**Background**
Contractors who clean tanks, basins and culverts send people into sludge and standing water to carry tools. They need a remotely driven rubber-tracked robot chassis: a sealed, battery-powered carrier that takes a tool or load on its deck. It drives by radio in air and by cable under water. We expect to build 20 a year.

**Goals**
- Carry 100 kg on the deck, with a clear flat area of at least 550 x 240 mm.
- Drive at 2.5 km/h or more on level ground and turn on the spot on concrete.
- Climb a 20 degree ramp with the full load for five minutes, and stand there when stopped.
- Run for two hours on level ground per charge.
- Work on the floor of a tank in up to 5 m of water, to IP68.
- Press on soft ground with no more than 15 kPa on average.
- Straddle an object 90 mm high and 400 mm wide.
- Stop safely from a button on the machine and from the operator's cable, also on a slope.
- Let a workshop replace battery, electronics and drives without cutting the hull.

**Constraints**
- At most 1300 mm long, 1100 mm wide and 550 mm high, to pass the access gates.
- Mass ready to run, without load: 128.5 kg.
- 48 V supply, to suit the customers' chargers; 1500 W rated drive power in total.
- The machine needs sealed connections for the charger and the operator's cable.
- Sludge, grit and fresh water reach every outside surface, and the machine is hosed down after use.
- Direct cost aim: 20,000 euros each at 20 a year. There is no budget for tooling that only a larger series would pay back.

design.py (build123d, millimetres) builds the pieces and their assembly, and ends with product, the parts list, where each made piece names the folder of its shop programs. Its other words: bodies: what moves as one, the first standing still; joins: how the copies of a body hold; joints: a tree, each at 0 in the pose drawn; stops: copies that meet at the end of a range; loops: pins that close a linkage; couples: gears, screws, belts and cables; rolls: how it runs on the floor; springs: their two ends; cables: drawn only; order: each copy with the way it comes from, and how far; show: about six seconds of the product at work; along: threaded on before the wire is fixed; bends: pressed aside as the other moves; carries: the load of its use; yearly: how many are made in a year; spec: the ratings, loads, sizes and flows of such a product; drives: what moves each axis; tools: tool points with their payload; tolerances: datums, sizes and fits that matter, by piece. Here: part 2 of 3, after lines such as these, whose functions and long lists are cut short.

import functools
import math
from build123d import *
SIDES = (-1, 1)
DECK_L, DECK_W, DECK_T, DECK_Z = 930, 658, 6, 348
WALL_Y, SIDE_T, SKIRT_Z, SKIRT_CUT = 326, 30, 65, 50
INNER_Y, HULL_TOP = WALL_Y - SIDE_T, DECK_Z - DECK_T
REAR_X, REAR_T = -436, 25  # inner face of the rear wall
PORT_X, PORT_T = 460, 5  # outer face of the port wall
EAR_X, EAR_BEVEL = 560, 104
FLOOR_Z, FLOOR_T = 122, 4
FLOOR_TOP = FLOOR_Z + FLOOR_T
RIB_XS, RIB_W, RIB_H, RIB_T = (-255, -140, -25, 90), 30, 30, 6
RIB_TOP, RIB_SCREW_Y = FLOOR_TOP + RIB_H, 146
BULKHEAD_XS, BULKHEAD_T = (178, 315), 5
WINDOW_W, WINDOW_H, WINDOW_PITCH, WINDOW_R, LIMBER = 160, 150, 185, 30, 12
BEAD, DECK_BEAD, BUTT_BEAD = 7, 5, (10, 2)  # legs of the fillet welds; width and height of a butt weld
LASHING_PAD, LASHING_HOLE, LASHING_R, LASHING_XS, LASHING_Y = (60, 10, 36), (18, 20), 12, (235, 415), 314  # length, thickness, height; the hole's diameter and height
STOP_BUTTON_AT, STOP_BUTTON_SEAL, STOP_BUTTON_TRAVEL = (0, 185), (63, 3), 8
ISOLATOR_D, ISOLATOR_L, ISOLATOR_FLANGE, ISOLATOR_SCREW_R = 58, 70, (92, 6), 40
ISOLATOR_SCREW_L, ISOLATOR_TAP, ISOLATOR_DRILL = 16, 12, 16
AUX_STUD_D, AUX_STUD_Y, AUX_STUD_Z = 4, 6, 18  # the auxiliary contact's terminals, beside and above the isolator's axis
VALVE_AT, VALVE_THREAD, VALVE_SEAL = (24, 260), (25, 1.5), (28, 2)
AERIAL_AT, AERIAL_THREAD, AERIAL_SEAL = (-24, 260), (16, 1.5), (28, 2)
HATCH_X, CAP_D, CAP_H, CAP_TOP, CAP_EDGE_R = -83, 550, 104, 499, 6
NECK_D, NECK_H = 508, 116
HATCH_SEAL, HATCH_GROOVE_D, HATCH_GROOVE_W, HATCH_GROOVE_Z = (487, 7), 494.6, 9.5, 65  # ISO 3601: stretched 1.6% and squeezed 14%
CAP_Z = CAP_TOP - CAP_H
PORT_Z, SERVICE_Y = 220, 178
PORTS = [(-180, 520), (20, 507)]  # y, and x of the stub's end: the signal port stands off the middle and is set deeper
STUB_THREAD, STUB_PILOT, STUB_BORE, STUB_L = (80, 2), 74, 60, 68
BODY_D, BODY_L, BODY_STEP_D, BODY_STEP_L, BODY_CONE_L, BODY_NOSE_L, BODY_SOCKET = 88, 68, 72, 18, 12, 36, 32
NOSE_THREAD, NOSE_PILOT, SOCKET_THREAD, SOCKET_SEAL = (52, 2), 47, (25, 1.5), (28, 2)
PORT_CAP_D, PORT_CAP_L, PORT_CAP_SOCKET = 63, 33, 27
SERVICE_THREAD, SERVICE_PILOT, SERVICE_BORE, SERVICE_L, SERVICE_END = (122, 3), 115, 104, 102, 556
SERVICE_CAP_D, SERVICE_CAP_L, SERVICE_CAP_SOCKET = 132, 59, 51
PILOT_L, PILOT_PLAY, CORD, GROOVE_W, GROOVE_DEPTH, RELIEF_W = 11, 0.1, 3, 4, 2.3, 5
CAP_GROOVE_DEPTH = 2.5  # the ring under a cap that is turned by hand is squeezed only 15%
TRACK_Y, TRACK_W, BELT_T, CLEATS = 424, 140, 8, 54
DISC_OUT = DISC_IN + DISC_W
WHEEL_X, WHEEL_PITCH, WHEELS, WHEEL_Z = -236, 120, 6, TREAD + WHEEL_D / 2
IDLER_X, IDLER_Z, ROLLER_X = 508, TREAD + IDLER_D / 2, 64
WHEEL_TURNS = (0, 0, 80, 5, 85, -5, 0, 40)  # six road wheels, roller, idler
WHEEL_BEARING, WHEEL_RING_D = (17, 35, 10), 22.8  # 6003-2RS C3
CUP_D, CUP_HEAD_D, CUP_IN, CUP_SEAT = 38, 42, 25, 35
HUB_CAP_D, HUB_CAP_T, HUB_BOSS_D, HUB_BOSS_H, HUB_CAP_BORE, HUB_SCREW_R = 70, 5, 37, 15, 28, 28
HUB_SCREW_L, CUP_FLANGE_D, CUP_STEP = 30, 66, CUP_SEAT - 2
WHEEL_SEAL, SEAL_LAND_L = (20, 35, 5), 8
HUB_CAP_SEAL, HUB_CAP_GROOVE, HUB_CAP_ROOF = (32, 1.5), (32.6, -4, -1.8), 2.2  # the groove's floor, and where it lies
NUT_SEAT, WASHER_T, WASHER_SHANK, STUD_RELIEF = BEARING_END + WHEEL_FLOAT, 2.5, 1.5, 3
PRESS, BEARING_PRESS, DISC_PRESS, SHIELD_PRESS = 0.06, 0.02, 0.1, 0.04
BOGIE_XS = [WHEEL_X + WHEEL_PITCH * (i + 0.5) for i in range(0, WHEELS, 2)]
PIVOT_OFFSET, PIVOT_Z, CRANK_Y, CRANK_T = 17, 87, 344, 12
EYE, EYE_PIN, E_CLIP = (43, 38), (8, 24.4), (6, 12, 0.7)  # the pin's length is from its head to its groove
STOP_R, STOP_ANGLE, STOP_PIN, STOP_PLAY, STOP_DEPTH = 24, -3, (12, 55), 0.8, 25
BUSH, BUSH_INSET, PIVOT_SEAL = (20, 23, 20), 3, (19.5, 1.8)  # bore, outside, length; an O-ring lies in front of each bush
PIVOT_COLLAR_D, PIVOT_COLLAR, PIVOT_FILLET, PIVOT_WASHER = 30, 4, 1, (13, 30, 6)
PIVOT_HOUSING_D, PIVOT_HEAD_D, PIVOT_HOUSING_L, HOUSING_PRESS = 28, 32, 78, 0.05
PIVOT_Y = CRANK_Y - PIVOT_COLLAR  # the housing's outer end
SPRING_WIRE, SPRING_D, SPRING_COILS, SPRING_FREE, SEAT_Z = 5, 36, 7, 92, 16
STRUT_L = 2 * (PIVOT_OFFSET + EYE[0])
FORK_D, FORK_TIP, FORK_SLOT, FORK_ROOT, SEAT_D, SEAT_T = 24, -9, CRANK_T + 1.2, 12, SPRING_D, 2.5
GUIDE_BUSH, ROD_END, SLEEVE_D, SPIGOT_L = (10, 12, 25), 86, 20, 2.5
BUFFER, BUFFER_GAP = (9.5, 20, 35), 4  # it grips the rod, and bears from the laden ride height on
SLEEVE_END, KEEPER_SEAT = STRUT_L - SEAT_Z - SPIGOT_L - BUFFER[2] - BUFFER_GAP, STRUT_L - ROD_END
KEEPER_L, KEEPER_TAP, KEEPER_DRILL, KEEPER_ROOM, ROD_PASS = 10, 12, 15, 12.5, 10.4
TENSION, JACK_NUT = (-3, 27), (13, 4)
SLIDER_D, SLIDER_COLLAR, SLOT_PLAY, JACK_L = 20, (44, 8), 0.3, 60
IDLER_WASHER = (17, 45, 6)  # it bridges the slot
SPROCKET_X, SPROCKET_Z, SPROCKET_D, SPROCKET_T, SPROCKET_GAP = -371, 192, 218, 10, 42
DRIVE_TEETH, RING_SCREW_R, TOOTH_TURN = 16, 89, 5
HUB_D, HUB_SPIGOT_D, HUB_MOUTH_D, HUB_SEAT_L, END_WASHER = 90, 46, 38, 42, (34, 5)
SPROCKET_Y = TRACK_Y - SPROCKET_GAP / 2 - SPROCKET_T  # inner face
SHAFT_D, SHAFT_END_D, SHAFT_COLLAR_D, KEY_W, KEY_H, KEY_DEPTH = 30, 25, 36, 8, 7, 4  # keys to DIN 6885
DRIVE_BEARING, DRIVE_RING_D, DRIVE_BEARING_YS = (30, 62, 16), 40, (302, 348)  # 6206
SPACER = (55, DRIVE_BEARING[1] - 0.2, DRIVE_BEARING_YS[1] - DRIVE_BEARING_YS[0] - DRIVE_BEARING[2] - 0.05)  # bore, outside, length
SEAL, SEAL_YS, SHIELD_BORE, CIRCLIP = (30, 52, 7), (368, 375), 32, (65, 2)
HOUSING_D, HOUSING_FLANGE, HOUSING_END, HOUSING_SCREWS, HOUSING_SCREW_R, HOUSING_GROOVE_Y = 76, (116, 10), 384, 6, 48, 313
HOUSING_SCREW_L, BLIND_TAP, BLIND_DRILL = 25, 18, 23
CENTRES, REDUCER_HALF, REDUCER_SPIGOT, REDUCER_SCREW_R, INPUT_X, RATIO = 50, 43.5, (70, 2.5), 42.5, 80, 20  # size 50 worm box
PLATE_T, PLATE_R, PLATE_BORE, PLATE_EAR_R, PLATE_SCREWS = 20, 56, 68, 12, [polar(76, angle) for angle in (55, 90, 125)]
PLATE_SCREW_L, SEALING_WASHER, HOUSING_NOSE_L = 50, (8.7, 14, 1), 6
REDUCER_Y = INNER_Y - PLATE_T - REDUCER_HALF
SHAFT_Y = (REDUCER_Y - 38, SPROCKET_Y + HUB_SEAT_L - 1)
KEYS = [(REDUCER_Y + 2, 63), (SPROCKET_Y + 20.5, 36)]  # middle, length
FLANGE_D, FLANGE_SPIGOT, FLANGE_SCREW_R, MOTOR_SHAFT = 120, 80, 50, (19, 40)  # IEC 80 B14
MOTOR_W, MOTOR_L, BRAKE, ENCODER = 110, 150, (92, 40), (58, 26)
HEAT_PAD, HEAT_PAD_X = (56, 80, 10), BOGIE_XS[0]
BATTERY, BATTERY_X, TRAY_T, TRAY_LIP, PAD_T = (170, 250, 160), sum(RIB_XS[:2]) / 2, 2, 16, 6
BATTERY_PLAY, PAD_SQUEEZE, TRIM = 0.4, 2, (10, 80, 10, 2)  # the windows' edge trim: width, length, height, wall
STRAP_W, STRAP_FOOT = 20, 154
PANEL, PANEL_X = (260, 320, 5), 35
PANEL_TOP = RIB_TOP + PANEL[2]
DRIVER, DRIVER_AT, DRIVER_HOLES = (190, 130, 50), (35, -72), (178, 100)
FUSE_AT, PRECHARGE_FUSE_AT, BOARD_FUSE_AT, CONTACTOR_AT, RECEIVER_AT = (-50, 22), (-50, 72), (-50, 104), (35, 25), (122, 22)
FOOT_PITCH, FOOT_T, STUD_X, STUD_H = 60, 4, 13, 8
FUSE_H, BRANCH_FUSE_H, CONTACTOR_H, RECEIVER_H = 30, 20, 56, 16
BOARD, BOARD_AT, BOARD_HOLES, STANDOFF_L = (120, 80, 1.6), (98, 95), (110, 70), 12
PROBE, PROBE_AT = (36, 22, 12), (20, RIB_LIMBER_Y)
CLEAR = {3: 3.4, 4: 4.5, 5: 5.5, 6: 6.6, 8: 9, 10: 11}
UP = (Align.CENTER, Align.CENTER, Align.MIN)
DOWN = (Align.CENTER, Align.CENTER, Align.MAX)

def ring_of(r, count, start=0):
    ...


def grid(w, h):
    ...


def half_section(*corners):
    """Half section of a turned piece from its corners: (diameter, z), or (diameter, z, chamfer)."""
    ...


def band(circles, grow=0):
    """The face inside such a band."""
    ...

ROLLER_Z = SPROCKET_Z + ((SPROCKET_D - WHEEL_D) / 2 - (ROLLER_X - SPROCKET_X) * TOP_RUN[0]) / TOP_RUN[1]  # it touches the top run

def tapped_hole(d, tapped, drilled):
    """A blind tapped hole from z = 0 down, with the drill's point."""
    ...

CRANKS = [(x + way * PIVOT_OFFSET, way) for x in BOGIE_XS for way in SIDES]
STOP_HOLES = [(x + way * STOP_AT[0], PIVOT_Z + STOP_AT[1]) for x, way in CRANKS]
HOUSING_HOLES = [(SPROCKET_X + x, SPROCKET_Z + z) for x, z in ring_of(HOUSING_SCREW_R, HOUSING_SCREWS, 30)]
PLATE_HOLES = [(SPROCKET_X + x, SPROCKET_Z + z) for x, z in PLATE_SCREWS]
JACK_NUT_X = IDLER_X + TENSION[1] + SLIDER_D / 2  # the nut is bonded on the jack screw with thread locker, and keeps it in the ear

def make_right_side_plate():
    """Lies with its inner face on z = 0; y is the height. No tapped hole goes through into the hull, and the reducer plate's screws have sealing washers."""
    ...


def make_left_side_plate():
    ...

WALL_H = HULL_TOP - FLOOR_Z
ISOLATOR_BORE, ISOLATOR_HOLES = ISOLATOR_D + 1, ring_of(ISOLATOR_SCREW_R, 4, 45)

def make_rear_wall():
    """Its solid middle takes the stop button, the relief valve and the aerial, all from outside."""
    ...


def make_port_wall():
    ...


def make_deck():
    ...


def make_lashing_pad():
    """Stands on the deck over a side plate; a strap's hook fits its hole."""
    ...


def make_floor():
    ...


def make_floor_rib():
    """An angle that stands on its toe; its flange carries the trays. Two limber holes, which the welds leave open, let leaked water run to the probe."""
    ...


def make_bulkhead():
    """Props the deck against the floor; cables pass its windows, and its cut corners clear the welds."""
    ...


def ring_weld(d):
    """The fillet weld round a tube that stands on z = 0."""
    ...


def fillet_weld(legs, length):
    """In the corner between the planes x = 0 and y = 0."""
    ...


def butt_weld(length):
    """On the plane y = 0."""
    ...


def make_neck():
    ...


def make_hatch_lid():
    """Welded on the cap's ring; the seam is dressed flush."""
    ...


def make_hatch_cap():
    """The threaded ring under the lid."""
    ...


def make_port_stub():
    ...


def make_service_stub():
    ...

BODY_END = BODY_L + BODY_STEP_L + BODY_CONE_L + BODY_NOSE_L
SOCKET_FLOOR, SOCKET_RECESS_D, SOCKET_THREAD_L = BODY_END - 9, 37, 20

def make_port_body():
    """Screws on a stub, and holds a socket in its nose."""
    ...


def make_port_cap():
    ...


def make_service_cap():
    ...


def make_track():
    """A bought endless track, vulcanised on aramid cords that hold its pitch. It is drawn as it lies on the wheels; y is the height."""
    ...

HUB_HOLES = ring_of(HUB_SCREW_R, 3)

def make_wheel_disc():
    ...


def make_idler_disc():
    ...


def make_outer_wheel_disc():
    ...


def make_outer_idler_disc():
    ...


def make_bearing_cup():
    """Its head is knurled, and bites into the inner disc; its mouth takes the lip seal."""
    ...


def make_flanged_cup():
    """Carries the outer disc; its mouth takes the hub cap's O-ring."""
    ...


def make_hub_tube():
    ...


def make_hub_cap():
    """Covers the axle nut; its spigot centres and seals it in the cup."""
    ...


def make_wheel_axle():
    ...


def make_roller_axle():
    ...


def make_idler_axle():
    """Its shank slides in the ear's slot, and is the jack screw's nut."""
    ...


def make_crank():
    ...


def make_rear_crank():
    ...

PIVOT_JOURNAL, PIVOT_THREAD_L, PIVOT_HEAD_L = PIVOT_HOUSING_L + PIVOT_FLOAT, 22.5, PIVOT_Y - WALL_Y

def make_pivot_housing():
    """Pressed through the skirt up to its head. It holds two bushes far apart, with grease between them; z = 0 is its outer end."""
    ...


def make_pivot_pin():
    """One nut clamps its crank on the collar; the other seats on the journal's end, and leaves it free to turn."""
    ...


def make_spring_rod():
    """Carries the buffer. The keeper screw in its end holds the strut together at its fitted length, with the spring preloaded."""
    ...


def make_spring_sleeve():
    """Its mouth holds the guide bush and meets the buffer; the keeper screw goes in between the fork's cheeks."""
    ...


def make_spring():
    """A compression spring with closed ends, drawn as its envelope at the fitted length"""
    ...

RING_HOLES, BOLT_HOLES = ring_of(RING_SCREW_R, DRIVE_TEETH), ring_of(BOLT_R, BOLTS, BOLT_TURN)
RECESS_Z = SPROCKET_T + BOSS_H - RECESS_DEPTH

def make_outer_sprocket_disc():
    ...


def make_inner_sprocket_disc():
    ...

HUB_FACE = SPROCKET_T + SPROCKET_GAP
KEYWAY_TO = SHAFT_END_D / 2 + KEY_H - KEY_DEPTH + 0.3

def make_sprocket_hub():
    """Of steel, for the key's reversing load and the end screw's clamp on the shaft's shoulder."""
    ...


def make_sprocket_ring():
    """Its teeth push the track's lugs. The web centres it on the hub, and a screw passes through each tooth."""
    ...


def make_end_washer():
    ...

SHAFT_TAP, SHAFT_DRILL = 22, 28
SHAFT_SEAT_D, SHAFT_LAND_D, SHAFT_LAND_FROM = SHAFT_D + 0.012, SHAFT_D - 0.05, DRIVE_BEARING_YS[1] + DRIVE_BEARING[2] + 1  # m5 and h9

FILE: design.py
def make_drive_shaft():
    """z is the distance from the hull's centre plane. It fits the reducer's 25 bore; the seals' land is hardened, and ground with the seats of two 6206 bearings."""
    end, collar, step = SHAFT_END_D - 0.03, (DRIVE_BEARING_YS[0] + DRIVE_BEARING[2], DRIVE_BEARING_YS[1]), INNER_Y - 6
    with BuildPart() as shaft:
        revolve(half_section((0, SHAFT_Y[0]), (end, SHAFT_Y[0], 1), (end, step), (SHAFT_SEAT_D, step, 1), (SHAFT_SEAT_D, collar[0]), (SHAFT_COLLAR_D, collar[0]), (SHAFT_COLLAR_D, collar[1]),
                             (SHAFT_SEAT_D, collar[1]), (SHAFT_SEAT_D, SHAFT_LAND_FROM), (SHAFT_LAND_D, SHAFT_LAND_FROM), (SHAFT_LAND_D, SPROCKET_Y, 0.6), (end, SPROCKET_Y), (end, SHAFT_Y[1], 1), (0, SHAFT_Y[1])), Axis.Z)
        with BuildSketch(Plane.YZ.offset(SHAFT_END_D / 2 - KEY_DEPTH)):
            for middle, length in KEYS:
                with Locations((0, middle)):
                    SlotOverall(length, KEY_W, rotation=90)
        extrude(amount=KEY_H, mode=Mode.SUBTRACT)
        with Locations((0, 0, SHAFT_Y[1])):
            add(tapped_hole(10, SHAFT_TAP, SHAFT_DRILL), mode=Mode.SUBTRACT)
    return shaft.part


def make_bearing_housing():
    """z is the distance from the hull's centre plane. Two 6206 bearings slide into its H7 bore behind a DIN 472 circlip; its nose centres the reducer plate."""
    spigot, bore, start, (flange, t) = HOUSING_D - PILOT_PLAY, DRIVE_BEARING[1] + 0.015, INNER_Y + 0.5, HOUSING_FLANGE
    nose, tip = PLATE_BORE - PILOT_PLAY, INNER_Y - HOUSING_NOSE_L
    root, shoulder, clip = spigot - 2 * GROOVE_DEPTH, DRIVE_BEARING_YS[1] + DRIVE_BEARING[2], DRIVE_BEARING_YS[0] - CIRCLIP[1] - 0.15
    with BuildPart() as housing:
        revolve(half_section((bore, tip, 0.5), (nose, tip, 1), (nose, start), (spigot, start, 1),
                             (spigot, HOUSING_GROOVE_Y), (root, HOUSING_GROOVE_Y), (root, HOUSING_GROOVE_Y + GROOVE_W), (spigot, HOUSING_GROOVE_Y + GROOVE_W),
                             (spigot, WALL_Y), (flange, WALL_Y), (flange, WALL_Y + t, 1), (HOUSING_D - 4, WALL_Y + t), (HOUSING_D - 4, HOUSING_END, 2), (SEAL[1], HOUSING_END, 0.5), (SEAL[1], SEAL_YS[0]),
                             (SEAL[1] - 6, SEAL_YS[0]), (SEAL[1] - 6, shoulder + 1), (bore - 8, shoulder + 1), (bore - 8, shoulder), (bore, shoulder), (bore, DRIVE_BEARING_YS[0]), (CIRCLIP[0], DRIVE_BEARING_YS[0]), (CIRCLIP[0], clip), (bore, clip)), Axis.Z)
        with Locations(*[(x, y, WALL_Y) for x, y in ring_of(HOUSING_SCREW_R, HOUSING_SCREWS, 30)]):
            Cylinder(CLEAR[8] / 2, t, align=UP, mode=Mode.SUBTRACT)
    return housing.part


def make_bearing_spacer():
    """Lies between the outer rings, as the shaft's collar lies between the inner ones."""
    bore, d, long = SPACER
    with BuildPart() as spacer:
        revolve(half_section((bore, 0), (d, 0, 0.5), (d, long, 0.5), (bore, long)), Axis.Z)
    return spacer.part


SHIELD_Y = SEAL_YS[1] + SEAL[2]


def make_seal_shield():
    """Pressed in over the outer lip seal; the V-ring runs on it."""
    d, t = SEAL[1] + SHIELD_PRESS, HOUSING_END - SHIELD_Y
    with BuildPart() as shield:
        revolve(half_section((SHIELD_BORE, 0), (d, 0, 0.3), (d, t), (SHIELD_BORE, t)), Axis.Z)
    return shield.part


REDUCER_HOLES, COUNTERBORE = ring_of(REDUCER_SCREW_R, 4, 45), (15, 9)


def make_reducer_plate():
    """Takes the reducer's torque to the side plate, whose screws reach it from outside; the reducer's spigot enters it on z = 0, and the bearing housing's nose opposite."""
    with BuildPart() as plate:
        with BuildSketch():
            add(band([(0, 0, PLATE_R), *[(*hole, PLATE_EAR_R) for hole in PLATE_SCREWS]]))
            Circle(PLATE_BORE / 2, mode=Mode.SUBTRACT)
            with Locations(*PLATE_SCREWS):
                Circle(8 / 2, mode=Mode.SUBTRACT)
        extrude(amount=PLATE_T)
        Cylinder(REDUCER_SPIGOT[0] / 2 + 0.05, REDUCER_SPIGOT[1] + 0.5, align=UP, mode=Mode.SUBTRACT)
        with Locations(*[(x, y, PLATE_T) for x, y in REDUCER_HOLES]):
            CounterBoreHole(CLEAR[8] / 2, COUNTERBORE[0] / 2, COUNTERBORE[1])
    return plate.part


# ---------------------------------------------------------------- trays and board

TRAY_HOLES = grid(RIB_XS[1] - RIB_XS[0], 2 * RIB_SCREW_Y)
TRAY_HALF, TRAY_L = BATTERY[0] / 2 + TRAY_T + BATTERY_PLAY, 2 * STRAP_FOOT + 4
STRAP_HALF, STRAP_H = BATTERY[1] / 2 + TRAY_T + BATTERY_PLAY, BATTERY[2] + PAD_T - PAD_SQUEEZE + TRAY_T


def make_battery_tray():
    with BuildPart() as tray:
        with BuildSketch(Plane.XZ) as section:
            Rectangle(2 * TRAY_HALF, TRAY_LIP, align=(Align.CENTER, Align.MIN))
            with Locations((0, TRAY_T)):
                Rectangle(2 * (TRAY_HALF - TRAY_T), TRAY_LIP, align=(Align.CENTER, Align.MIN), mode=Mode.SUBTRACT)
            fillet(section.vertices().group_by(Axis.Y)[1], TRAY_T)
            fillet(section.vertices().group_by(Axis.Y)[0], 2 * TRAY_T)
        extrude(amount=TRAY_L / 2, both=True)
        with Locations(*TRAY_HOLES):
            Hole(CLEAR[5] / 2)
    return tray.part


def make_battery_strap():
    leg, low, high = STRAP_HALF - TRAY_T / 2, TRAY_T / 2, STRAP_H - TRAY_T / 2
    with BuildPart() as strap:
        with BuildSketch(Plane.XZ):
            with BuildLine():
                FilletPolyline((-STRAP_FOOT, low), (-leg, low), (-leg, high), (leg, high), (leg, low), (STRAP_FOOT, low), radius=1.5 * TRAY_T)
            trace(line_width=TRAY_T)
        extrude(amount=STRAP_W / 2, both=True)
        with Locations(*[(side * RIB_SCREW_Y, 0) for side in SIDES]):
            Hole(CLEAR[5] / 2)
    return strap.part


PAD_L = BATTERY[1] - 30


def make_strap_pad():
    with BuildPart() as pad:
        Box(PAD_L, STRAP_W, PAD_T, align=UP)
    return pad.part


PANEL_SCREWS = [(x, side * RIB_SCREW_Y) for x in RIB_XS[2:] for side in SIDES]
DEVICE_SCREWS = [(DRIVER_AT[0] + x, DRIVER_AT[1] + y) for x, y in grid(*DRIVER_HOLES)] + [(x + way * FOOT_PITCH / 2, y) for x, y in (FUSE_AT, PRECHARGE_FUSE_AT, BOARD_FUSE_AT, CONTACTOR_AT, RECEIVER_AT) for way in SIDES]
STANDOFFS, STANDOFF_D = [(BOARD_AT[0] + x, BOARD_AT[1] + y) for x, y in grid(*BOARD_HOLES)], 4.2


def make_equipment_plate():
    """Comes out through the hatch with all its parts, and leads the driver's heat into the floor's ribs."""
    with BuildPart() as plate:
        with BuildSketch():
            with Locations((PANEL_X, 0)):
                RectangleRounded(*PANEL[:2], 10)
            for holes, d in ((PANEL_SCREWS, CLEAR[5]), (DEVICE_SCREWS, 4), (STANDOFFS, STANDOFF_D)):
                with Locations(*holes):
                    Circle(d / 2, mode=Mode.SUBTRACT)
        extrude(amount=PANEL[2])
    return plate.part


def make_control_board():
    with BuildPart() as board:
        with BuildSketch():
            Rectangle(*BOARD[:2])
            with Locations(*grid(*BOARD_HOLES)):
                Circle(3.2 / 2, mode=Mode.SUBTRACT)
        extrude(amount=BOARD[2])
    return board.part


# ---------------------------------------------------------------- bought parts

def hexagon(flats):
    with BuildSketch() as face:
        RegularPolygon(flats / 2, 6, major_radius=False)
    return face.sketch


def socket_screw(d, length, button=False):
    """ISO 4762, or ISO 7380 with a button head."""
    head, high, key = {5: (9.5, 2.75, 3), 6: (10.5, 3.3, 4)}[d] if button else {3: (5.5, 3, 2.5), 4: (7, 4, 3), 5: (8.5, 5, 4), 8: (13, 8, 6), 10: (16, 10, 8)}[d]
    with BuildPart() as screw:
        Cylinder(head / 2, high, align=UP)
        if button:
            fillet(screw.edges().sort_by(Axis.Z)[-1], 0.8 * high)
        Cylinder(d / 2, length, align=DOWN)
        with BuildSketch(Plane.XY.offset(high)):
            add(hexagon(key))
        extrude(amount=-0.55 * high, mode=Mode.SUBTRACT)
    return screw.part


def hex_bolt(d, length):
    """ISO 4017."""
    flats, high = {6: (10, 4), 8: (13, 5.3), 10: (16, 6.4)}[d]
    with BuildPart() as bolt:
        extrude(hexagon(flats), high)
        Cylinder(d / 2, length, align=DOWN)
    return bolt.part


def locknut(d):
    """ISO 7040."""
    flats, high, whole = {12: (18, 10.8, 14.4), 16: (24, 14.8, 19.6)}[d]
    with BuildPart() as nut:
        extrude(hexagon(flats), high)
        Cylinder(0.47 * flats, whole, align=UP)
        Hole(d / 2)
    return nut.part


def plain_nut(d, flats, high):
    with BuildPart() as nut:
        extrude(hexagon(flats), high)
        Hole(d / 2)
    return nut.part


def make_keeper_screw():
    """ISO 7380-2, with a collar."""
    with BuildPart() as screw:
        add(socket_screw(5, KEEPER_L, True))
        Cylinder(11.8 / 2, 1, align=UP)
    return screw.part


def make_circlip():
    with BuildPart() as clip:
        add(plain_ring(54, *CIRCLIP))
        Box(CIRCLIP[0], 14, CIRCLIP[1], align=(Align.MIN, Align.CENTER, Align.MIN), mode=Mode.SUBTRACT)
    return clip.part


def plain_ring(bore, outside, width):
    with BuildPart() as ring:
        Cylinder(outside / 2, width, align=UP)
        Hole(bore / 2)
    return ring.part


def make_eye_pin():
    """Its head bears on z = 0."""
    (d, grip), (groove, _, t) = EYE_PIN, E_CLIP
    d, back = d - 0.05, grip + t + 0.05
    with BuildPart() as pin:
        revolve(half_section((0, -2), (12, -2, 0.5), (12, 0), (d, 0), (d, grip), (groove, grip), (groove, back), (d, back), (d, back + 2, 0.5), (0, back + 2)), Axis.Z)
    return pin.part


def make_e_clip():
    """DIN 6799."""
    groove, outside, t = E_CLIP
    with BuildPart() as clip:
        add(plain_ring(*E_CLIP))
        Box(outside, 0.88 * groove, t, align=(Align.MIN, Align.CENTER, Align.MIN), mode=Mode.SUBTRACT)
    return clip.part


def make_edge_trim():
    """Grips a plate's edge, which lies on z = 0."""
    wide, long, high, wall = TRIM
    with BuildPart() as trim:
        with Locations((0, 0, wall)):
            Box(wide, long, high, align=DOWN)
        Box(BULKHEAD_T - 0.4, long, high, align=DOWN, mode=Mode.SUBTRACT)
    return trim.part


def grooved_pin(d, length):
    """ISO 8745. The raised grooves on its seated half are left out"""
    with BuildPart() as pin:
        revolve(half_section((0, 0), (d, 0, d / 10), (d, length, d / 10), (0, length)), Axis.Z)
    return pin.part


def o_ring(bore, cord):
    with BuildPart() as ring:
        Torus((bore + cord) / 2, cord / 2)
    return ring.part


def seal_bore(d, depth=GROOVE_DEPTH):
    """The bore of the O-ring on a pilot of diameter d, in steps of a half; it is stretched a little on the groove's floor."""
    return math.floor(2 * (d - PILOT_PLAY - 2 * depth - 0.25)) / 2


NOSE_SEAL, SERVICE_SEAL = ((seal_bore(d, CAP_GROOVE_DEPTH), CORD) for d in (NOSE_PILOT, SERVICE_PILOT))
FACE_SQUEEZE = 0.22


def face_groove(bore, cord):
    """The groove in a bought flange that bears on z = 0, for an O-ring of that size."""
    return plain_ring(bore, bore + 2.8 * cord, (1 - FACE_SQUEEZE) * cord)


def in_face_groove(seal):
    return Pos(0, 0, (1 - FACE_SQUEEZE) * seal[1] / 2)


def lip_seal(bore, outside, width):
    """Its open side, on z = 0, faces the water."""
    with BuildPart() as seal:
        revolve(half_section((outside + 0.2, 0, 0.5), (outside + 0.2, width), (bore + 2, width), (bore - 0.6, 2), (bore + 3, 1), (bore + 6, width - 2), (outside - 4, width - 2), (outside - 4, 0)), Axis.Z)
    return seal.part


def make_heat_pad():
    with BuildPart() as pad:
        Box(*HEAT_PAD, align=UP)
    return pad.part


def make_v_ring():
    """Its lip bears on the seal shield, and its back on the sprocket hub. Its bore of 27 is drawn stretched on the shaft"""
    long = SPROCKET_Y - HOUSING_END
    with BuildPart() as ring:
        revolve(half_section((SHAFT_D - 1.2, 3), (SHAFT_D + 8, -0.3), (SHAFT_D + 9, 0.6), (SHAFT_D + 4, 3.5), (SHAFT_D + 8, 3.5), (SHAFT_D + 8, long), (SHAFT_D - 1.2, long)), Axis.Z)
    return ring.part


def parallel_key(length):
    with BuildPart() as key:
        with BuildSketch(Plane.YZ):
            SlotOverall(length, KEY_W, rotation=90)
        extrude(amount=KEY_H)
    return key.part


def along_x(*corners):
    """A turned shape about the worm's axis, from corners (diameter, x)."""
    with BuildPart() as shape:
        revolve(half_section(*corners), Axis.Z)
    return Pos(0, 0, CENTRES) * Rot(0, 90, 0) * shape.part


FLANGE_HOLES, FLANGE_T, CASE = ring_of(FLANGE_SCREW_R, 4, 45), 8, (-60, 46, 80, -60, 84)  # x from, to; width; z from, to
WORM_WHEEL_D, WORM_D, OUTPUT_D, OUTPUT_L = 75, 24, 40, 92


def make_reducer_case():
    """The output lies along y, and the worm above it along x."""
    x0, x1, wide, z0, z1 = CASE
    with BuildPart() as case:
        with Locations(((x0 + x1) / 2, 0, (z0 + z1) / 2)):
            Box(x1 - x0, wide, z1 - z0)
        fillet(case.edges().filter_by(Axis.Y), 8)
        for d, half in ((100, REDUCER_HALF), (REDUCER_SPIGOT[0], REDUCER_HALF + REDUCER_SPIGOT[1])):
            Cylinder(d / 2, 2 * half, rotation=(90, 0, 0))
        add(along_x((0, x1), (62, x1), (62, INPUT_X - FLANGE_T), (FLANGE_D, INPUT_X - FLANGE_T), (FLANGE_D, INPUT_X), (FLANGE_SPIGOT, INPUT_X), (FLANGE_SPIGOT, INPUT_X - 4), (0, INPUT_X - 4)))
        Cylinder(46, 44, rotation=(90, 0, 0), mode=Mode.SUBTRACT)
        Cylinder(OUTPUT_D / 2 + 0.05, 100, rotation=(90, 0, 0), mode=Mode.SUBTRACT)
        add(along_x((0, -53), (20.1, -53), (20.1, -38), (44, -38), (44, 32), (30.1, 32), (30.1, INPUT_X), (0, INPUT_X)), mode=Mode.SUBTRACT)
        with Locations(*[(x, side * (REDUCER_HALF - 6), z) for x, z in REDUCER_HOLES for side in SIDES]):
            Cylinder(8 / 2, 12, rotation=(90, 0, 0), mode=Mode.SUBTRACT)
        with Locations(*[(INPUT_X - FLANGE_T / 2, y, CENTRES + z) for y, z in FLANGE_HOLES]):
            Cylinder(CLEAR[6] / 2, FLANGE_T, rotation=(0, 90, 0), mode=Mode.SUBTRACT)
    return case.part


def make_worm_wheel():
    with BuildPart() as wheel:
        Cylinder(OUTPUT_D / 2, OUTPUT_L)
        Cylinder(OUTPUT_D / 2 + 6, 43.8)
        Cylinder(WORM_WHEEL_D / 2, 22)
        Hole(SHAFT_END_D / 2)
        Box(KEYWAY_TO, KEY_W, OUTPUT_L, align=(Align.MIN, Align.CENTER, Align.CENTER), mode=Mode.SUBTRACT)
    return wheel.part


def motor_key(high):
    """The motor shaft's 6 mm key, or the room for it."""
    with BuildPart() as key:
        with Locations((INPUT_X - MOTOR_SHAFT[1] + 2, 0, CENTRES)):
            Box(MOTOR_SHAFT[1] - 6, 6, MOTOR_SHAFT[0] / 2 + high, align=(Align.MIN, Align.CENTER, Align.MIN))
    return key.part


def make_worm():
    bore, deep = MOTOR_SHAFT
    with BuildPart() as worm:
        add(along_x((0, -52.9), (20, -52.9), (20, -30), (WORM_D, -30), (WORM_D, 26), (34, 26), (34, 31.9), (30, 31.9), (30, INPUT_X - 5), (bore, INPUT_X - 5), (bore, INPUT_X - deep - 2), (0, INPUT_X - deep - 2)))
        add(motor_key(2.8), mode=Mode.SUBTRACT)
    return worm.part


MOTOR_END = INPUT_X + MOTOR_L
BRAKE_END, ENCODER_END = MOTOR_END + BRAKE[1], MOTOR_END + BRAKE[1] + ENCODER[1]
PLUG_H = 10


def make_motor_stator():
    with BuildPart() as stator:
        with Locations((INPUT_X + 12, 0, CENTRES)):
            Box(MOTOR_L - 12, MOTOR_W, MOTOR_W, align=(Align.MIN, Align.CENTER, Align.CENTER))
        chamfer(stator.edges().filter_by(Axis.X), 14)
        add(along_x((0, INPUT_X - 3), (FLANGE_SPIGOT - 0.05, INPUT_X - 3), (FLANGE_SPIGOT - 0.05, INPUT_X), (FLANGE_D, INPUT_X), (FLANGE_D, INPUT_X + 12), (0, INPUT_X + 12)))
        with Locations((MOTOR_END - 40, 0, CENTRES + MOTOR_W / 2)):
            Box(30, 50, PLUG_H, align=UP)
        add(along_x((0, INPUT_X - 3), (20.1, INPUT_X - 3), (20.1, INPUT_X + 18), (90, INPUT_X + 18), (90, INPUT_X + 34), (59, INPUT_X + 34), (59, MOTOR_END - 34), (90, MOTOR_END - 34),
                    (90, MOTOR_END - 18), (15.1, MOTOR_END - 18), (15.1, MOTOR_END), (0, MOTOR_END)), mode=Mode.SUBTRACT)
        with Locations(*[(INPUT_X + 6, y, CENTRES + z) for y, z in FLANGE_HOLES]):
            Cylinder(6 / 2, 12, rotation=(0, 90, 0), mode=Mode.SUBTRACT)
    return stator.part


def make_motor_rotor():
    d, long = MOTOR_SHAFT
    with BuildPart() as rotor:
        add(along_x((0, INPUT_X - long), (d, INPUT_X - long, 0.5), (d, INPUT_X - 3), (20, INPUT_X - 3), (20, INPUT_X + 18.1), (26, INPUT_X + 18.1), (26, INPUT_X + 34), (58, INPUT_X + 34),
                    (58, MOTOR_END - 34), (26, MOTOR_END - 34), (26, MOTOR_END - 18.1), (15, MOTOR_END - 18.1), (15, MOTOR_END + 8), (72, MOTOR_END + 8), (72, MOTOR_END + 13),
                    (10, MOTOR_END + 13), (10, ENCODER_END - 6), (0, ENCODER_END - 6)))
        add(motor_key(2.5))
    return rotor.part


def make_motor_brake():
    with BuildPart() as brake:
        add(along_x((76, MOTOR_END), (BRAKE[0], MOTOR_END), (BRAKE[0], BRAKE_END, 2), (16, BRAKE_END), (16, MOTOR_END + 13.3), (76, MOTOR_END + 13.3)))
    return brake.part


def make_motor_encoder():
    with BuildPart() as encoder:
        add(along_x((10.4, BRAKE_END), (ENCODER[0], BRAKE_END), (ENCODER[0], ENCODER_END, 2), (0, ENCODER_END), (0, ENCODER_END - 4), (10.4, ENCODER_END - 4)))
    return encoder.part


BATTERY_PLUGS, BATTERY_PLUG_Z, BATTERY_PLUG_L = {"charge": -95, "minus": -45, "plus": FUSE_AT[1]}, 125, 8


def make_battery():
    with BuildPart() as battery:
        Box(*BATTERY, align=UP)
        fillet(battery.edges(), 4)
        with Locations(*[(BATTERY[0] / 2, y, BATTERY_PLUG_Z) for y in BATTERY_PLUGS.values()]):
            Box(BATTERY_PLUG_L, 20, 16, align=(Align.MIN, Align.CENTER, Align.CENTER))
    return battery.part


DRIVER_PLUGS = {"minus": (-60, 27), "plus": (-35, 27), "left motor": (-5, 42), "right motor": (-5, -42), "left encoder": (22, 42), "right encoder": (22, -42), "control": (71, 42)}


def make_motor_driver():
    with BuildPart() as driver:
        Box(*DRIVER[:2], FOOT_T, align=UP)
        with Locations(*grid(*DRIVER_HOLES)):
            Hole(CLEAR[4] / 2)
        Box(DRIVER[0] - 26, DRIVER[1], DRIVER[2] - STUD_H, align=UP)
        with Locations(*DRIVER_PLUGS.values()):
            Box(16, 18, DRIVER[2], align=UP)
    return driver.part


def footed(wide, high, round_body=False):
    """A unit on a foot with two M4 holes; its two terminals stand on top."""
    with BuildPart() as unit:
        Box(FOOT_PITCH + 12, wide, FOOT_T, align=UP)
        with GridLocations(FOOT_PITCH, 0, 2, 1):
            Hole(CLEAR[4] / 2)
        if round_body:
            Cylinder(wide / 2 - 1, high, align=UP)
        else:
            Box(FOOT_PITCH - 14, wide, high, align=UP)
        with Locations(*[(way * STUD_X, 0, high) for way in SIDES]):
            Cylinder(5, STUD_H, align=UP)
    return unit.part


PLUNGER_D, PLUNGER_HEAD = 12, (18, -10, -14)  # the head's diameter, and where it lies with the button out


def make_isolator():
    """The case of the stop button's switch; its flange bears on z = 0, and the terminals of its main and auxiliary contacts stand on its back."""
    (flange, t), (head, top, bottom) = ISOLATOR_FLANGE, PLUNGER_HEAD
    floor = bottom - STOP_BUTTON_TRAVEL
    with BuildPart() as isolator:
        revolve(half_section((0, -ISOLATOR_L), (ISOLATOR_D, -ISOLATOR_L, 2), (ISOLATOR_D, 0), (flange, 0), (flange, t, 1), (PLUNGER_D + 0.1, t), (PLUNGER_D + 0.1, top), (head + 0.4, top),
                             (head + 0.4, floor), (0, floor)), Axis.Z)
        add(face_groove(*STOP_BUTTON_SEAL), mode=Mode.SUBTRACT)
        with Locations(*ISOLATOR_HOLES):
            Cylinder(CLEAR[5] / 2, t, align=UP, mode=Mode.SUBTRACT)
        with Locations(*[(0, way * STUD_X, -ISOLATOR_L) for way in SIDES]):
            Cylinder(5, STUD_H, align=DOWN)
        with Locations(*[(AUX_STUD_Z, way * AUX_STUD_Y, -ISOLATOR_L) for way in SIDES]):
            Cylinder(AUX_STUD_D / 2, STUD_H, align=DOWN)
    return isolator.part


def make_stop_button():
    """Pushed in, it latches and parts the battery's lead and the control board's; pulled out, it switches on."""
    head, top, bottom = PLUNGER_HEAD
    with BuildPart() as button:
        revolve(half_section((0, bottom), (head, bottom), (head, top), (PLUNGER_D, top), (PLUNGER_D, 17), (44, 17, 1), (44, 28), (0, 28)), Axis.Z)
        fillet(button.edges().group_by(Axis.Z)[-1], 7)
    return button.part


def make_relief_valve():
    """Its hexagon bears on z = 0. The poppet between bore and outlets isn't drawn"""
    with BuildPart() as valve:
        extrude(hexagon(36), 6)
        revolve(half_section((18, -REAR_T), (VALVE_THREAD[0], -REAR_T, 1), (VALVE_THREAD[0], 6), (32, 6), (32, 15, 1), (0, 15), (0, 0), (18, 0)), Axis.Z)
        add(face_groove(*VALVE_SEAL), mode=Mode.SUBTRACT)
        with Locations((0, 0, 10)), PolarLocations(16, 6):
            Box(8, 10, 5, mode=Mode.SUBTRACT)
    return valve.part


def make_aerial():
    """A flat dome on a threaded stem; its hexagon bears on z = 0."""
    with BuildPart() as aerial:
        revolve(half_section((0, -REAR_T), (AERIAL_THREAD[0], -REAR_T, 1), (AERIAL_THREAD[0], 0), (35, 0), (35, 15), (0, 15)), Axis.Z)
        fillet(aerial.edges().group_by(Axis.Z)[-1], 6)
        extrude(hexagon(36), 5)
        add(face_groove(*AERIAL_SEAL), mode=Mode.SUBTRACT)
    return aerial.part


def make_water_probe():
    with BuildPart() as probe:
        Box(*PROBE, align=UP)
        Box(PROBE[0] - 16, PROBE[1], 2, align=UP, mode=Mode.SUBTRACT)
    return probe.part


def panel_socket(contacts, d):
    """A sealed round socket with sunk, female contacts; its flange bears on z = 0 over an O-ring, and a tube spanner fits its hexagon."""
    with BuildPart() as unit:
        revolve(half_section((0, -SOCKET_THREAD_L), (SOCKET_THREAD[0], -SOCKET_THREAD_L, 1), (SOCKET_THREAD[0], 0), (36, 0), (36, 3), (0, 3)), Axis.Z)
        extrude(hexagon(24), 8)
        add(face_groove(*SOCKET_SEAL), mode=Mode.SUBTRACT)
        with Locations((0, 0, 8)), PolarLocations(7, contacts):
            Cylinder(d / 2, 12, align=DOWN, mode=Mode.SUBTRACT)
    return unit.part


# ---------------------------------------------------------------- places

def across(side, x, y, z, turn=0):
    """A place on that side, y from the centre plane, whose z points outward and whose y points up before it is turned."""
    return Plane((x, side * y, z), x_dir=(-side, 0, 0), z_dir=(0, side, 0)).location * Rot(0, 0, turn)


def forward(x, y, z, way=1):
    return Plane((x, y, z), x_dir=(0, 0, -way), z_dir=(way, 0, 0)).location


def at(z):
    return Pos(0, 0, z)


FLIP = Rot(180, 0, 0)
AXLES = [(WHEEL_X + k * WHEEL_PITCH, WHEEL_Z) for k in range(WHEELS)] + [(ROLLER_X, ROLLER_Z), (IDLER_X, IDLER_Z)]
ROLLER, IDLER = WHEELS, WHEELS + 1
STATIONS = [(side, k) for side in SIDES for k in range(len(AXLES))]
ARMS = [(side, k) for side, k in STATIONS if k < WHEELS]
BOGIES = [(side, x) for side in SIDES for x in BOGIE_XS]
STRUT_Y, STRUT_Z = CRANK_Y + CRANK_T / 2, PIVOT_Z + EYE[1]
STUB_ENDS = [forward(end, y, PORT_Z) for y, end in PORTS]
WINDOW_SILL, TRIMS = (FLOOR_TOP + HULL_TOP - WINDOW_H) / 2, [(x + BULKHEAD_T / 2, y) for x in BULKHEAD_XS for y in (-WINDOW_PITCH, 0)]
SEAL_BACK = 3.5 + GROOVE_W / 2  # from a pilot's end to its O-ring
SOCKET_SEATS = [end * at(SOCKET_FLOOR - BODY_SOCKET) for end in STUB_ENDS]
STOP_BUTTON_SEAT, VALVE_SEAT, AERIAL_SEAT = (forward(REAR_X - REAR_T, *place, -1) for place in (STOP_BUTTON_AT, VALVE_AT, AERIAL_AT))
SEAM_H = WALL_H - DECK_BEAD  # of the upright welds
DECK_SEAM = (REAR_X - REAR_T, EAR_X - EAR_BEVEL)


def station(side, k, turned=True):
    return across(side, AXLES[k][0], TRACK_Y, AXLES[k][1], WHEEL_TURNS[k] * turned)


def pivot(side, k, y):
    return across(side, CRANKS[k][0], y, PIVOT_Z)


def pivot_ends(side, k):
    """Both ends of a pivot housing, with z pointing out of it."""
    return pivot(side, k, PIVOT_Y), pivot(side, k, PIVOT_Y - PIVOT_HOUSING_L) * FLIP


def crank_place(side, k):
    x, way = CRANKS[k]
    return across(-way, x, -way * side * STRUT_Y, PIVOT_Z)


def strut_eye(side, x, way):
    """An eye of the strut over the bogie at x, with z pointing at the other."""
    return forward(x + way * STRUT_L / 2, side * STRUT_Y, STRUT_Z, -way)


def seam(middle, x_dir, y_dir):
    """The place of a straight weld whose section has those axes."""
    return Plane(middle, x_dir=x_dir, z_dir=Vector(x_dir).cross(Vector(y_dir))).location


def shaft(side, y):
    return across(side, SPROCKET_X, y, SPROCKET_Z, -side * TOOTH_TURN)

def gearbox(side):
    return Pos(SPROCKET_X, side * REDUCER_Y, SPROCKET_Z)


if __name__ == "__main__":
    # Made pieces that are used more than once
    floor_rib, bulkhead, port_stub, port_body, port_cap, track = make_floor_rib(), make_bulkhead(), make_port_stub(), make_port_body(), make_port_cap(), make_track()
    lashing_pad = make_lashing_pad()
    road_disc, idler_disc, bearing_cup, hub_tube, hub_cap = make_wheel_disc(), make_idler_disc(), make_bearing_cup(), make_hub_tube(), make_hub_cap()
    outer_road_disc, outer_idler_disc, flanged_cup, rear_crank, pivot_housing = make_outer_wheel_disc(), make_outer_idler_disc(), make_flanged_cup(), make_rear_crank(), make_pivot_housing()
    wheel_axle, roller_axle, idler_axle, crank, pivot_pin = make_wheel_axle(), make_roller_axle(), make_idler_axle(), make_crank(), make_pivot_pin()
    spring_rod, spring_sleeve, spring, battery_strap, strap_pad = make_spring_rod(), make_spring_sleeve(), make_spring(), make_battery_strap(), make_strap_pad()
    outer_sprocket_disc, inner_sprocket_disc, sprocket_hub, sprocket_ring = make_outer_sprocket_disc(), make_inner_sprocket_disc(), make_sprocket_hub(), make_sprocket_ring()
    drive_shaft, bearing_housing, reducer_plate, end_washer = make_drive_shaft(), make_bearing_housing(), make_reducer_plate(), make_end_washer()
    bearing_spacer, seal_shield = make_bearing_spacer(), make_seal_shield()
    # Bought parts
    wheel_inner, wheel_outer = plain_ring(WHEEL_BEARING[0], WHEEL_RING_D, WHEEL_BEARING[2]), plain_ring(WHEEL_RING_D + 0.5, *WHEEL_BEARING[1:])
    drive_inner, drive_outer = plain_ring(DRIVE_BEARING[0], DRIVE_RING_D, DRIVE_BEARING[2]), plain_ring(DRIVE_RING_D + 0.5, *DRIVE_BEARING[1:])
    pivot_bush, shaft_seal, v_ring, circlip, long_key, short_key = plain_ring(*BUSH), lip_seal(*SEAL), make_v_ring(), make_circlip(), parallel_key(KEYS[0][1]), parallel_key(KEYS[1][1])
    reducer_case, worm_wheel, worm = make_reducer_case(), make_worm_wheel(), make_worm()
    stator, rotor, brake, encoder = make_motor_stator(), make_motor_rotor(), make_motor_brake(), make_motor_encoder()
    stub_seal, housing_seal = (o_ring(seal_bore(d), CORD) for d in (STUB_PILOT, HOUSING_D))
    nose_seal, socket_seal, pivot_seal, hub_cap_seal = (o_ring(*size) for size in (NOSE_SEAL, SOCKET_SEAL, PIVOT_SEAL, HUB_CAP_SEAL))
    wheel_seal, sealing_washer, pivot_washer, clamp_nut, heat_pad = lip_seal(*WHEEL_SEAL), plain_ring(*SEALING_WASHER), plain_ring(*PIVOT_WASHER), plain_nut(16, 24, 14.8), make_heat_pad()
    guide_bush, buffer, keeper_screw, isolator_screw = plain_ring(*GUIDE_BUSH), plain_ring(*BUFFER), make_keeper_screw(), socket_screw(5, ISOLATOR_SCREW_L)
    nut_12, nut_16, washer_12, washer_16, stop_pin, eye_pin = locknut(12), locknut(16), plain_ring(13, 24, WASHER_T), plain_ring(*IDLER_WASHER), grooved_pin(*STOP_PIN), make_eye_pin()
    cap_screw, ring_screw, sprocket_bolt, motor_bolt = socket_screw(5, HUB_SCREW_L, True), socket_screw(6, 60, True), hex_bolt(10, 60), hex_bolt(6, 16)
    end_screw, housing_screw, reducer_screw, plate_screw, jack_screw = hex_bolt(10, 25), socket_screw(8, HOUSING_SCREW_L), socket_screw(8, 20), socket_screw(8, PLATE_SCREW_L), hex_bolt(8, JACK_L)
    tray_screw, device_screw, board_screw, standoff = socket_screw(5, 10), socket_screw(4, 8), socket_screw(3, 6), plain_ring(3, STANDOFF_D, STANDOFF_L)
    jack_nut, e_clip, edge_trim, ends = plain_nut(8, *JACK_NUT), make_e_clip(), make_edge_trim(), (Location(), FLIP)
    # Weld beads
    stub_weld, ear_weld, corner_weld = ring_weld(STUB_THREAD[0]), fillet_weld((BEAD, BEAD), SEAM_H), butt_weld(SEAM_H)
    lashing_weld = fillet_weld((BEAD, BEAD), LASHING_PAD[0])
    deck_weld, front_weld = fillet_weld((DECK_W / 2 - WALL_Y, DECK_BEAD), DECK_SEAM[1] - DECK_SEAM[0]), fillet_weld((DECK_L / 2 - PORT_X, DECK_BEAD), 2 * INNER_Y)

    assembly = Compound(children=[
        Pos(REAR_X, 0, FLOOR_Z) * make_floor(),  # Floor-1
        across(-1, 0, INNER_Y, 0) * make_right_side_plate(),  # Right side plate-1
        across(-1, 0, -INNER_Y, 0) * make_left_side_plate(),  # Left side plate-1
        Plane.YZ.offset(REAR_X).location * make_rear_wall(),  # Rear wall-1
        Plane.YZ.offset(PORT_X - PORT_T).location * make_port_wall(),  # Port wall-1
        *[Pos(x - RIB_W / 2, 0, RIB_TOP) * FLIP * floor_rib for x in RIB_XS],  # Floor rib
        *[Plane.YZ.offset(x).location * Pos(0, (FLOOR_TOP + HULL_TOP) / 2) * bulkhead for x in BULKHEAD_XS],  # Bulkhead
        at(HULL_TOP) * make_deck(),  # Deck-1
        *[Pos(x, side * LASHING_Y, DECK_Z) * lashing_pad for side in SIDES for x in LASHING_XS],  # Lashing pad
        Pos(HATCH_X, 0, HULL_TOP) * make_neck(),  # Neck-1
        Pos(HATCH_X, 0, HULL_TOP + HATCH_GROOVE_Z + HATCH_GROOVE_W / 2) * o_ring(HATCH_GROOVE_D, HATCH_SEAL[1]),  # Hatch seal-1
        Pos(HATCH_X, 0, CAP_Z) * make_hatch_cap(),  # Hatch cap-1
        Pos(HATCH_X, 0, CAP_TOP) * make_hatch_lid(),  # Hatch lid-1
        *[end * at(-STUB_L) * port_stub for end in STUB_ENDS],  # Port stub
        *[end * at(-SEAL_BACK) * stub_seal for end in STUB_ENDS],  # Stub seal
        *[end * at(-BODY_SOCKET) * port_body for end in STUB_ENDS],  # Port body
        *[end * at(BODY_END - BODY_SOCKET - SEAL_BACK) * nose_seal for end in STUB_ENDS],  # Nose seal
        *[end * at(BODY_END - BODY_SOCKET - PORT_CAP_SOCKET) * port_cap for end in STUB_ENDS],  # Port cap
        SOCKET_SEATS[0] * panel_socket(3, 3.5),  # Power socket-1
        SOCKET_SEATS[1] * panel_socket(7, 1.5),  # Signal socket-1
        *[seat * in_face_groove(SOCKET_SEAL) * socket_seal for seat in SOCKET_SEATS],  # Socket seal
        forward(SERVICE_END - SERVICE_L, SERVICE_Y, PORT_Z) * make_service_stub(),  # Service stub-1
        forward(SERVICE_END - SEAL_BACK, SERVICE_Y, PORT_Z) * o_ring(*SERVICE_SEAL),  # Service seal-1
        forward(SERVICE_END - SERVICE_CAP_SOCKET, SERVICE_Y, PORT_Z) * make_service_cap(),  # Service cap-1
        Pos(HATCH_X, 0, DECK_Z) * ring_weld(NECK_D),  # Neck weld-1
        *[forward(PORT_X, y, PORT_Z) * stub_weld for y, _ in PORTS],  # Stub weld
        forward(PORT_X, SERVICE_Y, PORT_Z) * ring_weld(SERVICE_THREAD[0]),  # Service weld-1
        *[seam((sum(DECK_SEAM) / 2, side * WALL_Y, HULL_TOP), (0, side, 0), (0, 0, -1)) * deck_weld for side in SIDES],  # Deck weld
        seam((PORT_X, 0, HULL_TOP), (1, 0, 0), (0, 0, -1)) * front_weld,  # Front weld-1
        *[seam((PORT_X, side * INNER_Y, FLOOR_Z + SEAM_H / 2), (1, 0, 0), (0, -side, 0)) * ear_weld for side in SIDES],  # Ear weld
        *[seam((REAR_X, side * WALL_Y, FLOOR_Z + SEAM_H / 2), (1, 0, 0), (0, side, 0)) * corner_weld for side in SIDES],  # Corner weld
        *[seam((x, side * LASHING_Y + way * LASHING_PAD[1] / 2, DECK_Z), (0, way, 0), (0, 0, 1)) * lashing_weld for side in SIDES for x in LASHING_XS for way in SIDES],  # Lashing weld

        STOP_BUTTON_SEAT * make_isolator(),  # Isolator-1
        STOP_BUTTON_SEAT * make_stop_button(),  # Stop button-1
        STOP_BUTTON_SEAT * in_face_groove(STOP_BUTTON_SEAL) * o_ring(*STOP_BUTTON_SEAL),  # Isolator seal-1
        *[STOP_BUTTON_SEAT * Pos(*hole, ISOLATOR_FLANGE[1]) * isolator_screw for hole in ISOLATOR_HOLES],  # Isolator screw
        VALVE_SEAT * make_relief_valve(),  # Relief valve-1
        VALVE_SEAT * in_face_groove(VALVE_SEAL) * o_ring(*VALVE_SEAL),  # Valve seal-1
        AERIAL_SEAT * make_aerial(),  # Aerial-1
        AERIAL_SEAT * in_face_groove(AERIAL_SEAL) * o_ring(*AERIAL_SEAL),  # Aerial seal-1

        *[across(-1, 0, -side * TRACK_Y, 0) * track for side in SIDES],  # Track
        *[station(*s) * FLIP * road_disc for s in STATIONS if s[1] != IDLER],  # Wheel disc
        *[station(*s) * outer_road_disc for s in STATIONS if s[1] != IDLER],  # Outer wheel disc
        *[station(side, IDLER) * FLIP * idler_disc for side in SIDES],  # Idler disc
        *[station(side, IDLER) * outer_idler_disc for side in SIDES],  # Outer idler disc
        *[station(*s) * FLIP * bearing_cup for s in STATIONS],  # Bearing cup
        *[station(*s) * flanged_cup for s in STATIONS],  # Flanged cup
        *[station(*s) * at(-DISC_OUT) * wheel_seal for s in STATIONS],  # Wheel seal
        *[station(*s) * at(DISC_OUT + sum(HUB_CAP_GROOVE[1:]) / 2) * hub_cap_seal for s in STATIONS],  # Hub cap seal
        *[station(*s) * hub_tube for s in STATIONS],  # Hub tube
        *[station(*s) * end * at(CUP_SEAT) * wheel_inner for s in STATIONS for end in ends],  # Wheel bearing inner ring
        *[station(*s) * end * at(CUP_SEAT) * wheel_outer for s in STATIONS for end in ends],  # Wheel bearing outer ring
        *[station(*s, False) * at(NUT_SEAT) * washer_12 for s in STATIONS],  # Axle washer
        *[station(*s, False) * at(NUT_SEAT + WASHER_T) * nut_12 for s in STATIONS],  # Axle nut
        *[station(*s) * at(DISC_OUT) * hub_cap for s in STATIONS],  # Hub cap
        *[station(*s) * Pos(x, y, DISC_OUT + HUB_CAP_T) * cap_screw for s in STATIONS for x, y in HUB_HOLES],  # Hub cap screw
        *[station(*s, False) * wheel_axle for s in ARMS],  # Wheel axle
        *[station(side, ROLLER, False) * roller_axle for side in SIDES],  # Roller axle
        *[station(side, IDLER, False) * idler_axle for side in SIDES],  # Idler axle
        *[across(side, IDLER_X, INNER_Y, IDLER_Z) * FLIP * washer_16 for side in SIDES],  # Idler washer
        *[across(side, IDLER_X, INNER_Y - IDLER_WASHER[2], IDLER_Z) * FLIP * nut_16 for side in SIDES],  # Idler nut
        *[forward(EAR_X, side * (INNER_Y + SIDE_T / 2), IDLER_Z) * jack_screw for side in SIDES],  # Jack screw
        *[forward(JACK_NUT_X, side * (INNER_Y + SIDE_T / 2), IDLER_Z) * jack_nut for side in SIDES],  # Jack nut

        *[crank_place(side, k) * crank for side, k in ARMS if k],  # Crank
        *[crank_place(side, 0) * rear_crank for side in SIDES],  # Rear crank
        *[pivot(*s, PIVOT_Y) * pivot_housing for s in ARMS],  # Pivot housing
        *[pivot(*s, PIVOT_Y) * pivot_pin for s in ARMS],  # Pivot pin
        *[end * at(-BUSH_INSET - BUSH[2]) * pivot_bush for s in ARMS for end in pivot_ends(*s)],  # Pivot bush
        *[end * at(PIVOT_SEAL[1] / 2 - BUSH_INSET) * pivot_seal for s in ARMS for end in pivot_ends(*s)],  # Pivot seal
        *[pivot(*s, PIVOT_Y - PIVOT_JOURNAL) * FLIP * pivot_washer for s in ARMS],  # Pivot washer
        *[pivot(*s, PIVOT_Y - PIVOT_JOURNAL - PIVOT_WASHER[2]) * FLIP * nut_12 for s in ARMS],  # Pivot nut
        *[pivot(*s, CRANK_Y + CRANK_T) * clamp_nut for s in ARMS],  # Clamp nut
        *[across(side, AXLES[k][0], CRANK_Y, WHEEL_Z) * FLIP * clamp_nut for side, k in ARMS],  # Crank nut
        *[across(side, STOP_HOLES[k][0], WALL_Y - STOP_DEPTH, STOP_HOLES[k][1]) * stop_pin for side, k in ARMS],  # Stop pin
        *[strut_eye(*bogie, -1) * spring_rod for bogie in BOGIES],  # Spring rod
        *[strut_eye(*bogie, 1) * spring_sleeve for bogie in BOGIES],  # Spring sleeve
        *[strut_eye(*bogie, -1) * at(SEAT_Z) * spring for bogie in BOGIES],  # Spring
        *[strut_eye(side, x, -1) * at(SEAT_Z + SPIGOT_L) * buffer for side in SIDES for x in BOGIE_XS[1:]],  # Buffer
        *[strut_eye(side, BOGIE_XS[0], -1) * at(SEAT_Z + SPIGOT_L) * buffer for side in SIDES],  # Rear buffer
        *[strut_eye(*bogie, 1) * at(SLEEVE_END - GUIDE_BUSH[2]) * guide_bush for bogie in BOGIES],  # Guide bush
        *[strut_eye(*bogie, -1) * at(ROD_END) * keeper_screw for bogie in BOGIES],  # Keeper screw
        *[across(side, x + way * STRUT_L / 2, STRUT_Y + FORK_D / 2, STRUT_Z) * FLIP * eye_pin for side, x in BOGIES for way in SIDES],  # Eye pin
        *[across(side, x + way * STRUT_L / 2, STRUT_Y + FORK_D / 2 - EYE_PIN[1], STRUT_Z, -90) * FLIP * e_clip for side, x in BOGIES for way in SIDES],  # Eye clip

        *[shaft(side, SPROCKET_Y) * inner_sprocket_disc for side in SIDES],  # Inner sprocket disc
        *[shaft(side, SPROCKET_Y + HUB_FACE) * outer_sprocket_disc for side in SIDES],  # Outer sprocket disc
        *[shaft(side, SPROCKET_Y) * sprocket_hub for side in SIDES],  # Sprocket hub
        *[shaft(side, SPROCKET_Y + SPROCKET_T) * sprocket_ring for side in SIDES],  # Sprocket ring
        *[shaft(side, SPROCKET_Y + HUB_FACE + SPROCKET_T) * Pos(*p) * ring_screw for side in SIDES for p in RING_HOLES],  # Ring screw
        *[shaft(side, SPROCKET_Y + HUB_FACE + RECESS_Z) * Pos(*p) * sprocket_bolt for side in SIDES for p in BOLT_HOLES],  # Sprocket bolt
        *[shaft(side, SPROCKET_Y + HUB_SEAT_L) * end_washer for side in SIDES],  # End washer
        *[shaft(side, SPROCKET_Y + HUB_SEAT_L + END_WASHER[1]) * end_screw for side in SIDES],  # End screw
        *[shaft(side, 0) * drive_shaft for side in SIDES],  # Drive shaft
        *[shaft(side, KEYS[0][0]) * Pos(SHAFT_END_D / 2 - KEY_DEPTH, 0) * long_key for side in SIDES],  # Reducer key
        *[shaft(side, KEYS[1][0]) * Pos(SHAFT_END_D / 2 - KEY_DEPTH, 0) * short_key for side in SIDES],  # Sprocket key
        *[shaft(side, y) * drive_inner for side in SIDES for y in DRIVE_BEARING_YS],  # Drive bearing inner ring
        *[shaft(side, y) * drive_outer for side in SIDES for y in DRIVE_BEARING_YS],  # Drive bearing outer ring
        *[shaft(side, DRIVE_BEARING_YS[1] - SPACER[2]) * bearing_spacer for side in SIDES],  # Bearing spacer
        *[shaft(side, DRIVE_BEARING_YS[0] - CIRCLIP[1] - 0.05) * circlip for side in SIDES],  # Circlip
        *[shaft(side, y + SEAL[2]) * FLIP * shaft_seal for side in SIDES for y in SEAL_YS],  # Lip seal
        *[shaft(side, SHIELD_Y) * seal_shield for side in SIDES],  # Seal shield
        *[shaft(side, HOUSING_END) * v_ring for side in SIDES],  # V ring
        *[across(side, SPROCKET_X, 0, SPROCKET_Z) * bearing_housing for side in SIDES],  # Bearing housing
        *[shaft(side, HOUSING_GROOVE_Y + GROOVE_W / 2) * housing_seal for side in SIDES],  # Housing seal
        *[across(side, x, WALL_Y + HOUSING_FLANGE[1], z) * housing_screw for side in SIDES for x, z in HOUSING_HOLES],  # Housing screw

        *[across(side, SPROCKET_X, INNER_Y - PLATE_T, SPROCKET_Z) * reducer_plate for side in SIDES],  # Reducer plate
        *[across(side, SPROCKET_X + x, INNER_Y - COUNTERBORE[1], SPROCKET_Z + z) * reducer_screw for side in SIDES for x, z in REDUCER_HOLES],  # Reducer screw
        *[across(side, x, WALL_Y, z) * sealing_washer for side in SIDES for x, z in PLATE_HOLES],  # Sealing washer
        *[across(side, x, WALL_Y + SEALING_WASHER[2], z) * plate_screw for side in SIDES for x, z in PLATE_HOLES],  # Plate screw
        *[across(side, HEAT_PAD_X, REDUCER_Y + MOTOR_W / 2, SPROCKET_Z + CENTRES) * heat_pad for side in SIDES],  # Heat pad
        *[gearbox(side) * reducer_case for side in SIDES],  # Reducer case
        *[shaft(side, REDUCER_Y) * worm_wheel for side in SIDES],  # Worm wheel
        *[gearbox(side) * worm for side in SIDES],  # Worm
        *[gearbox(side) * stator for side in SIDES],  # Motor stator
        *[gearbox(side) * rotor for side in SIDES],  # Motor rotor
        *[gearbox(side) * brake for side in SIDES],  # Motor brake
        *[gearbox(side) * encoder for side in SIDES],  # Motor encoder
        *[gearbox(side) * forward(INPUT_X - FLANGE_T, y, CENTRES + z, -1) * motor_bolt for side in SIDES for y, z in FLANGE_HOLES],  # Motor bolt

        Pos(BATTERY_X, 0, RIB_TOP) * make_battery_tray(),  # Battery tray-1
        Pos(BATTERY_X, 0, RIB_TOP + TRAY_T) * make_battery(),  # Battery-1
        *[Pos(x, 0, RIB_TOP + TRAY_T) * Rot(0, 0, 90) * battery_strap for x in RIB_XS[:2]],  # Battery strap
        *[Pos(x, 0, RIB_TOP + STRAP_H - PAD_T) * Rot(0, 0, 90) * strap_pad for x in RIB_XS[:2]],  # Strap pad
        at(RIB_TOP) * make_equipment_plate(),  # Equipment plate-1
        *[Pos(x, side * RIB_SCREW_Y, PANEL_TOP if x in RIB_XS[2:] else RIB_TOP + 2 * TRAY_T) * tray_screw for x in RIB_XS for side in SIDES],  # Tray screw
        Pos(*DRIVER_AT, PANEL_TOP) * make_motor_driver(),  # Motor driver-1
        Pos(*FUSE_AT, PANEL_TOP) * footed(28, FUSE_H),  # Main fuse-1
        Pos(*BOARD_FUSE_AT, PANEL_TOP) * footed(20, BRANCH_FUSE_H),  # Board fuse-1
        Pos(*PRECHARGE_FUSE_AT, PANEL_TOP) * footed(20, BRANCH_FUSE_H),  # Precharge fuse-1
        Pos(*CONTACTOR_AT, PANEL_TOP) * footed(46, CONTACTOR_H, round_body=True),  # Contactor-1
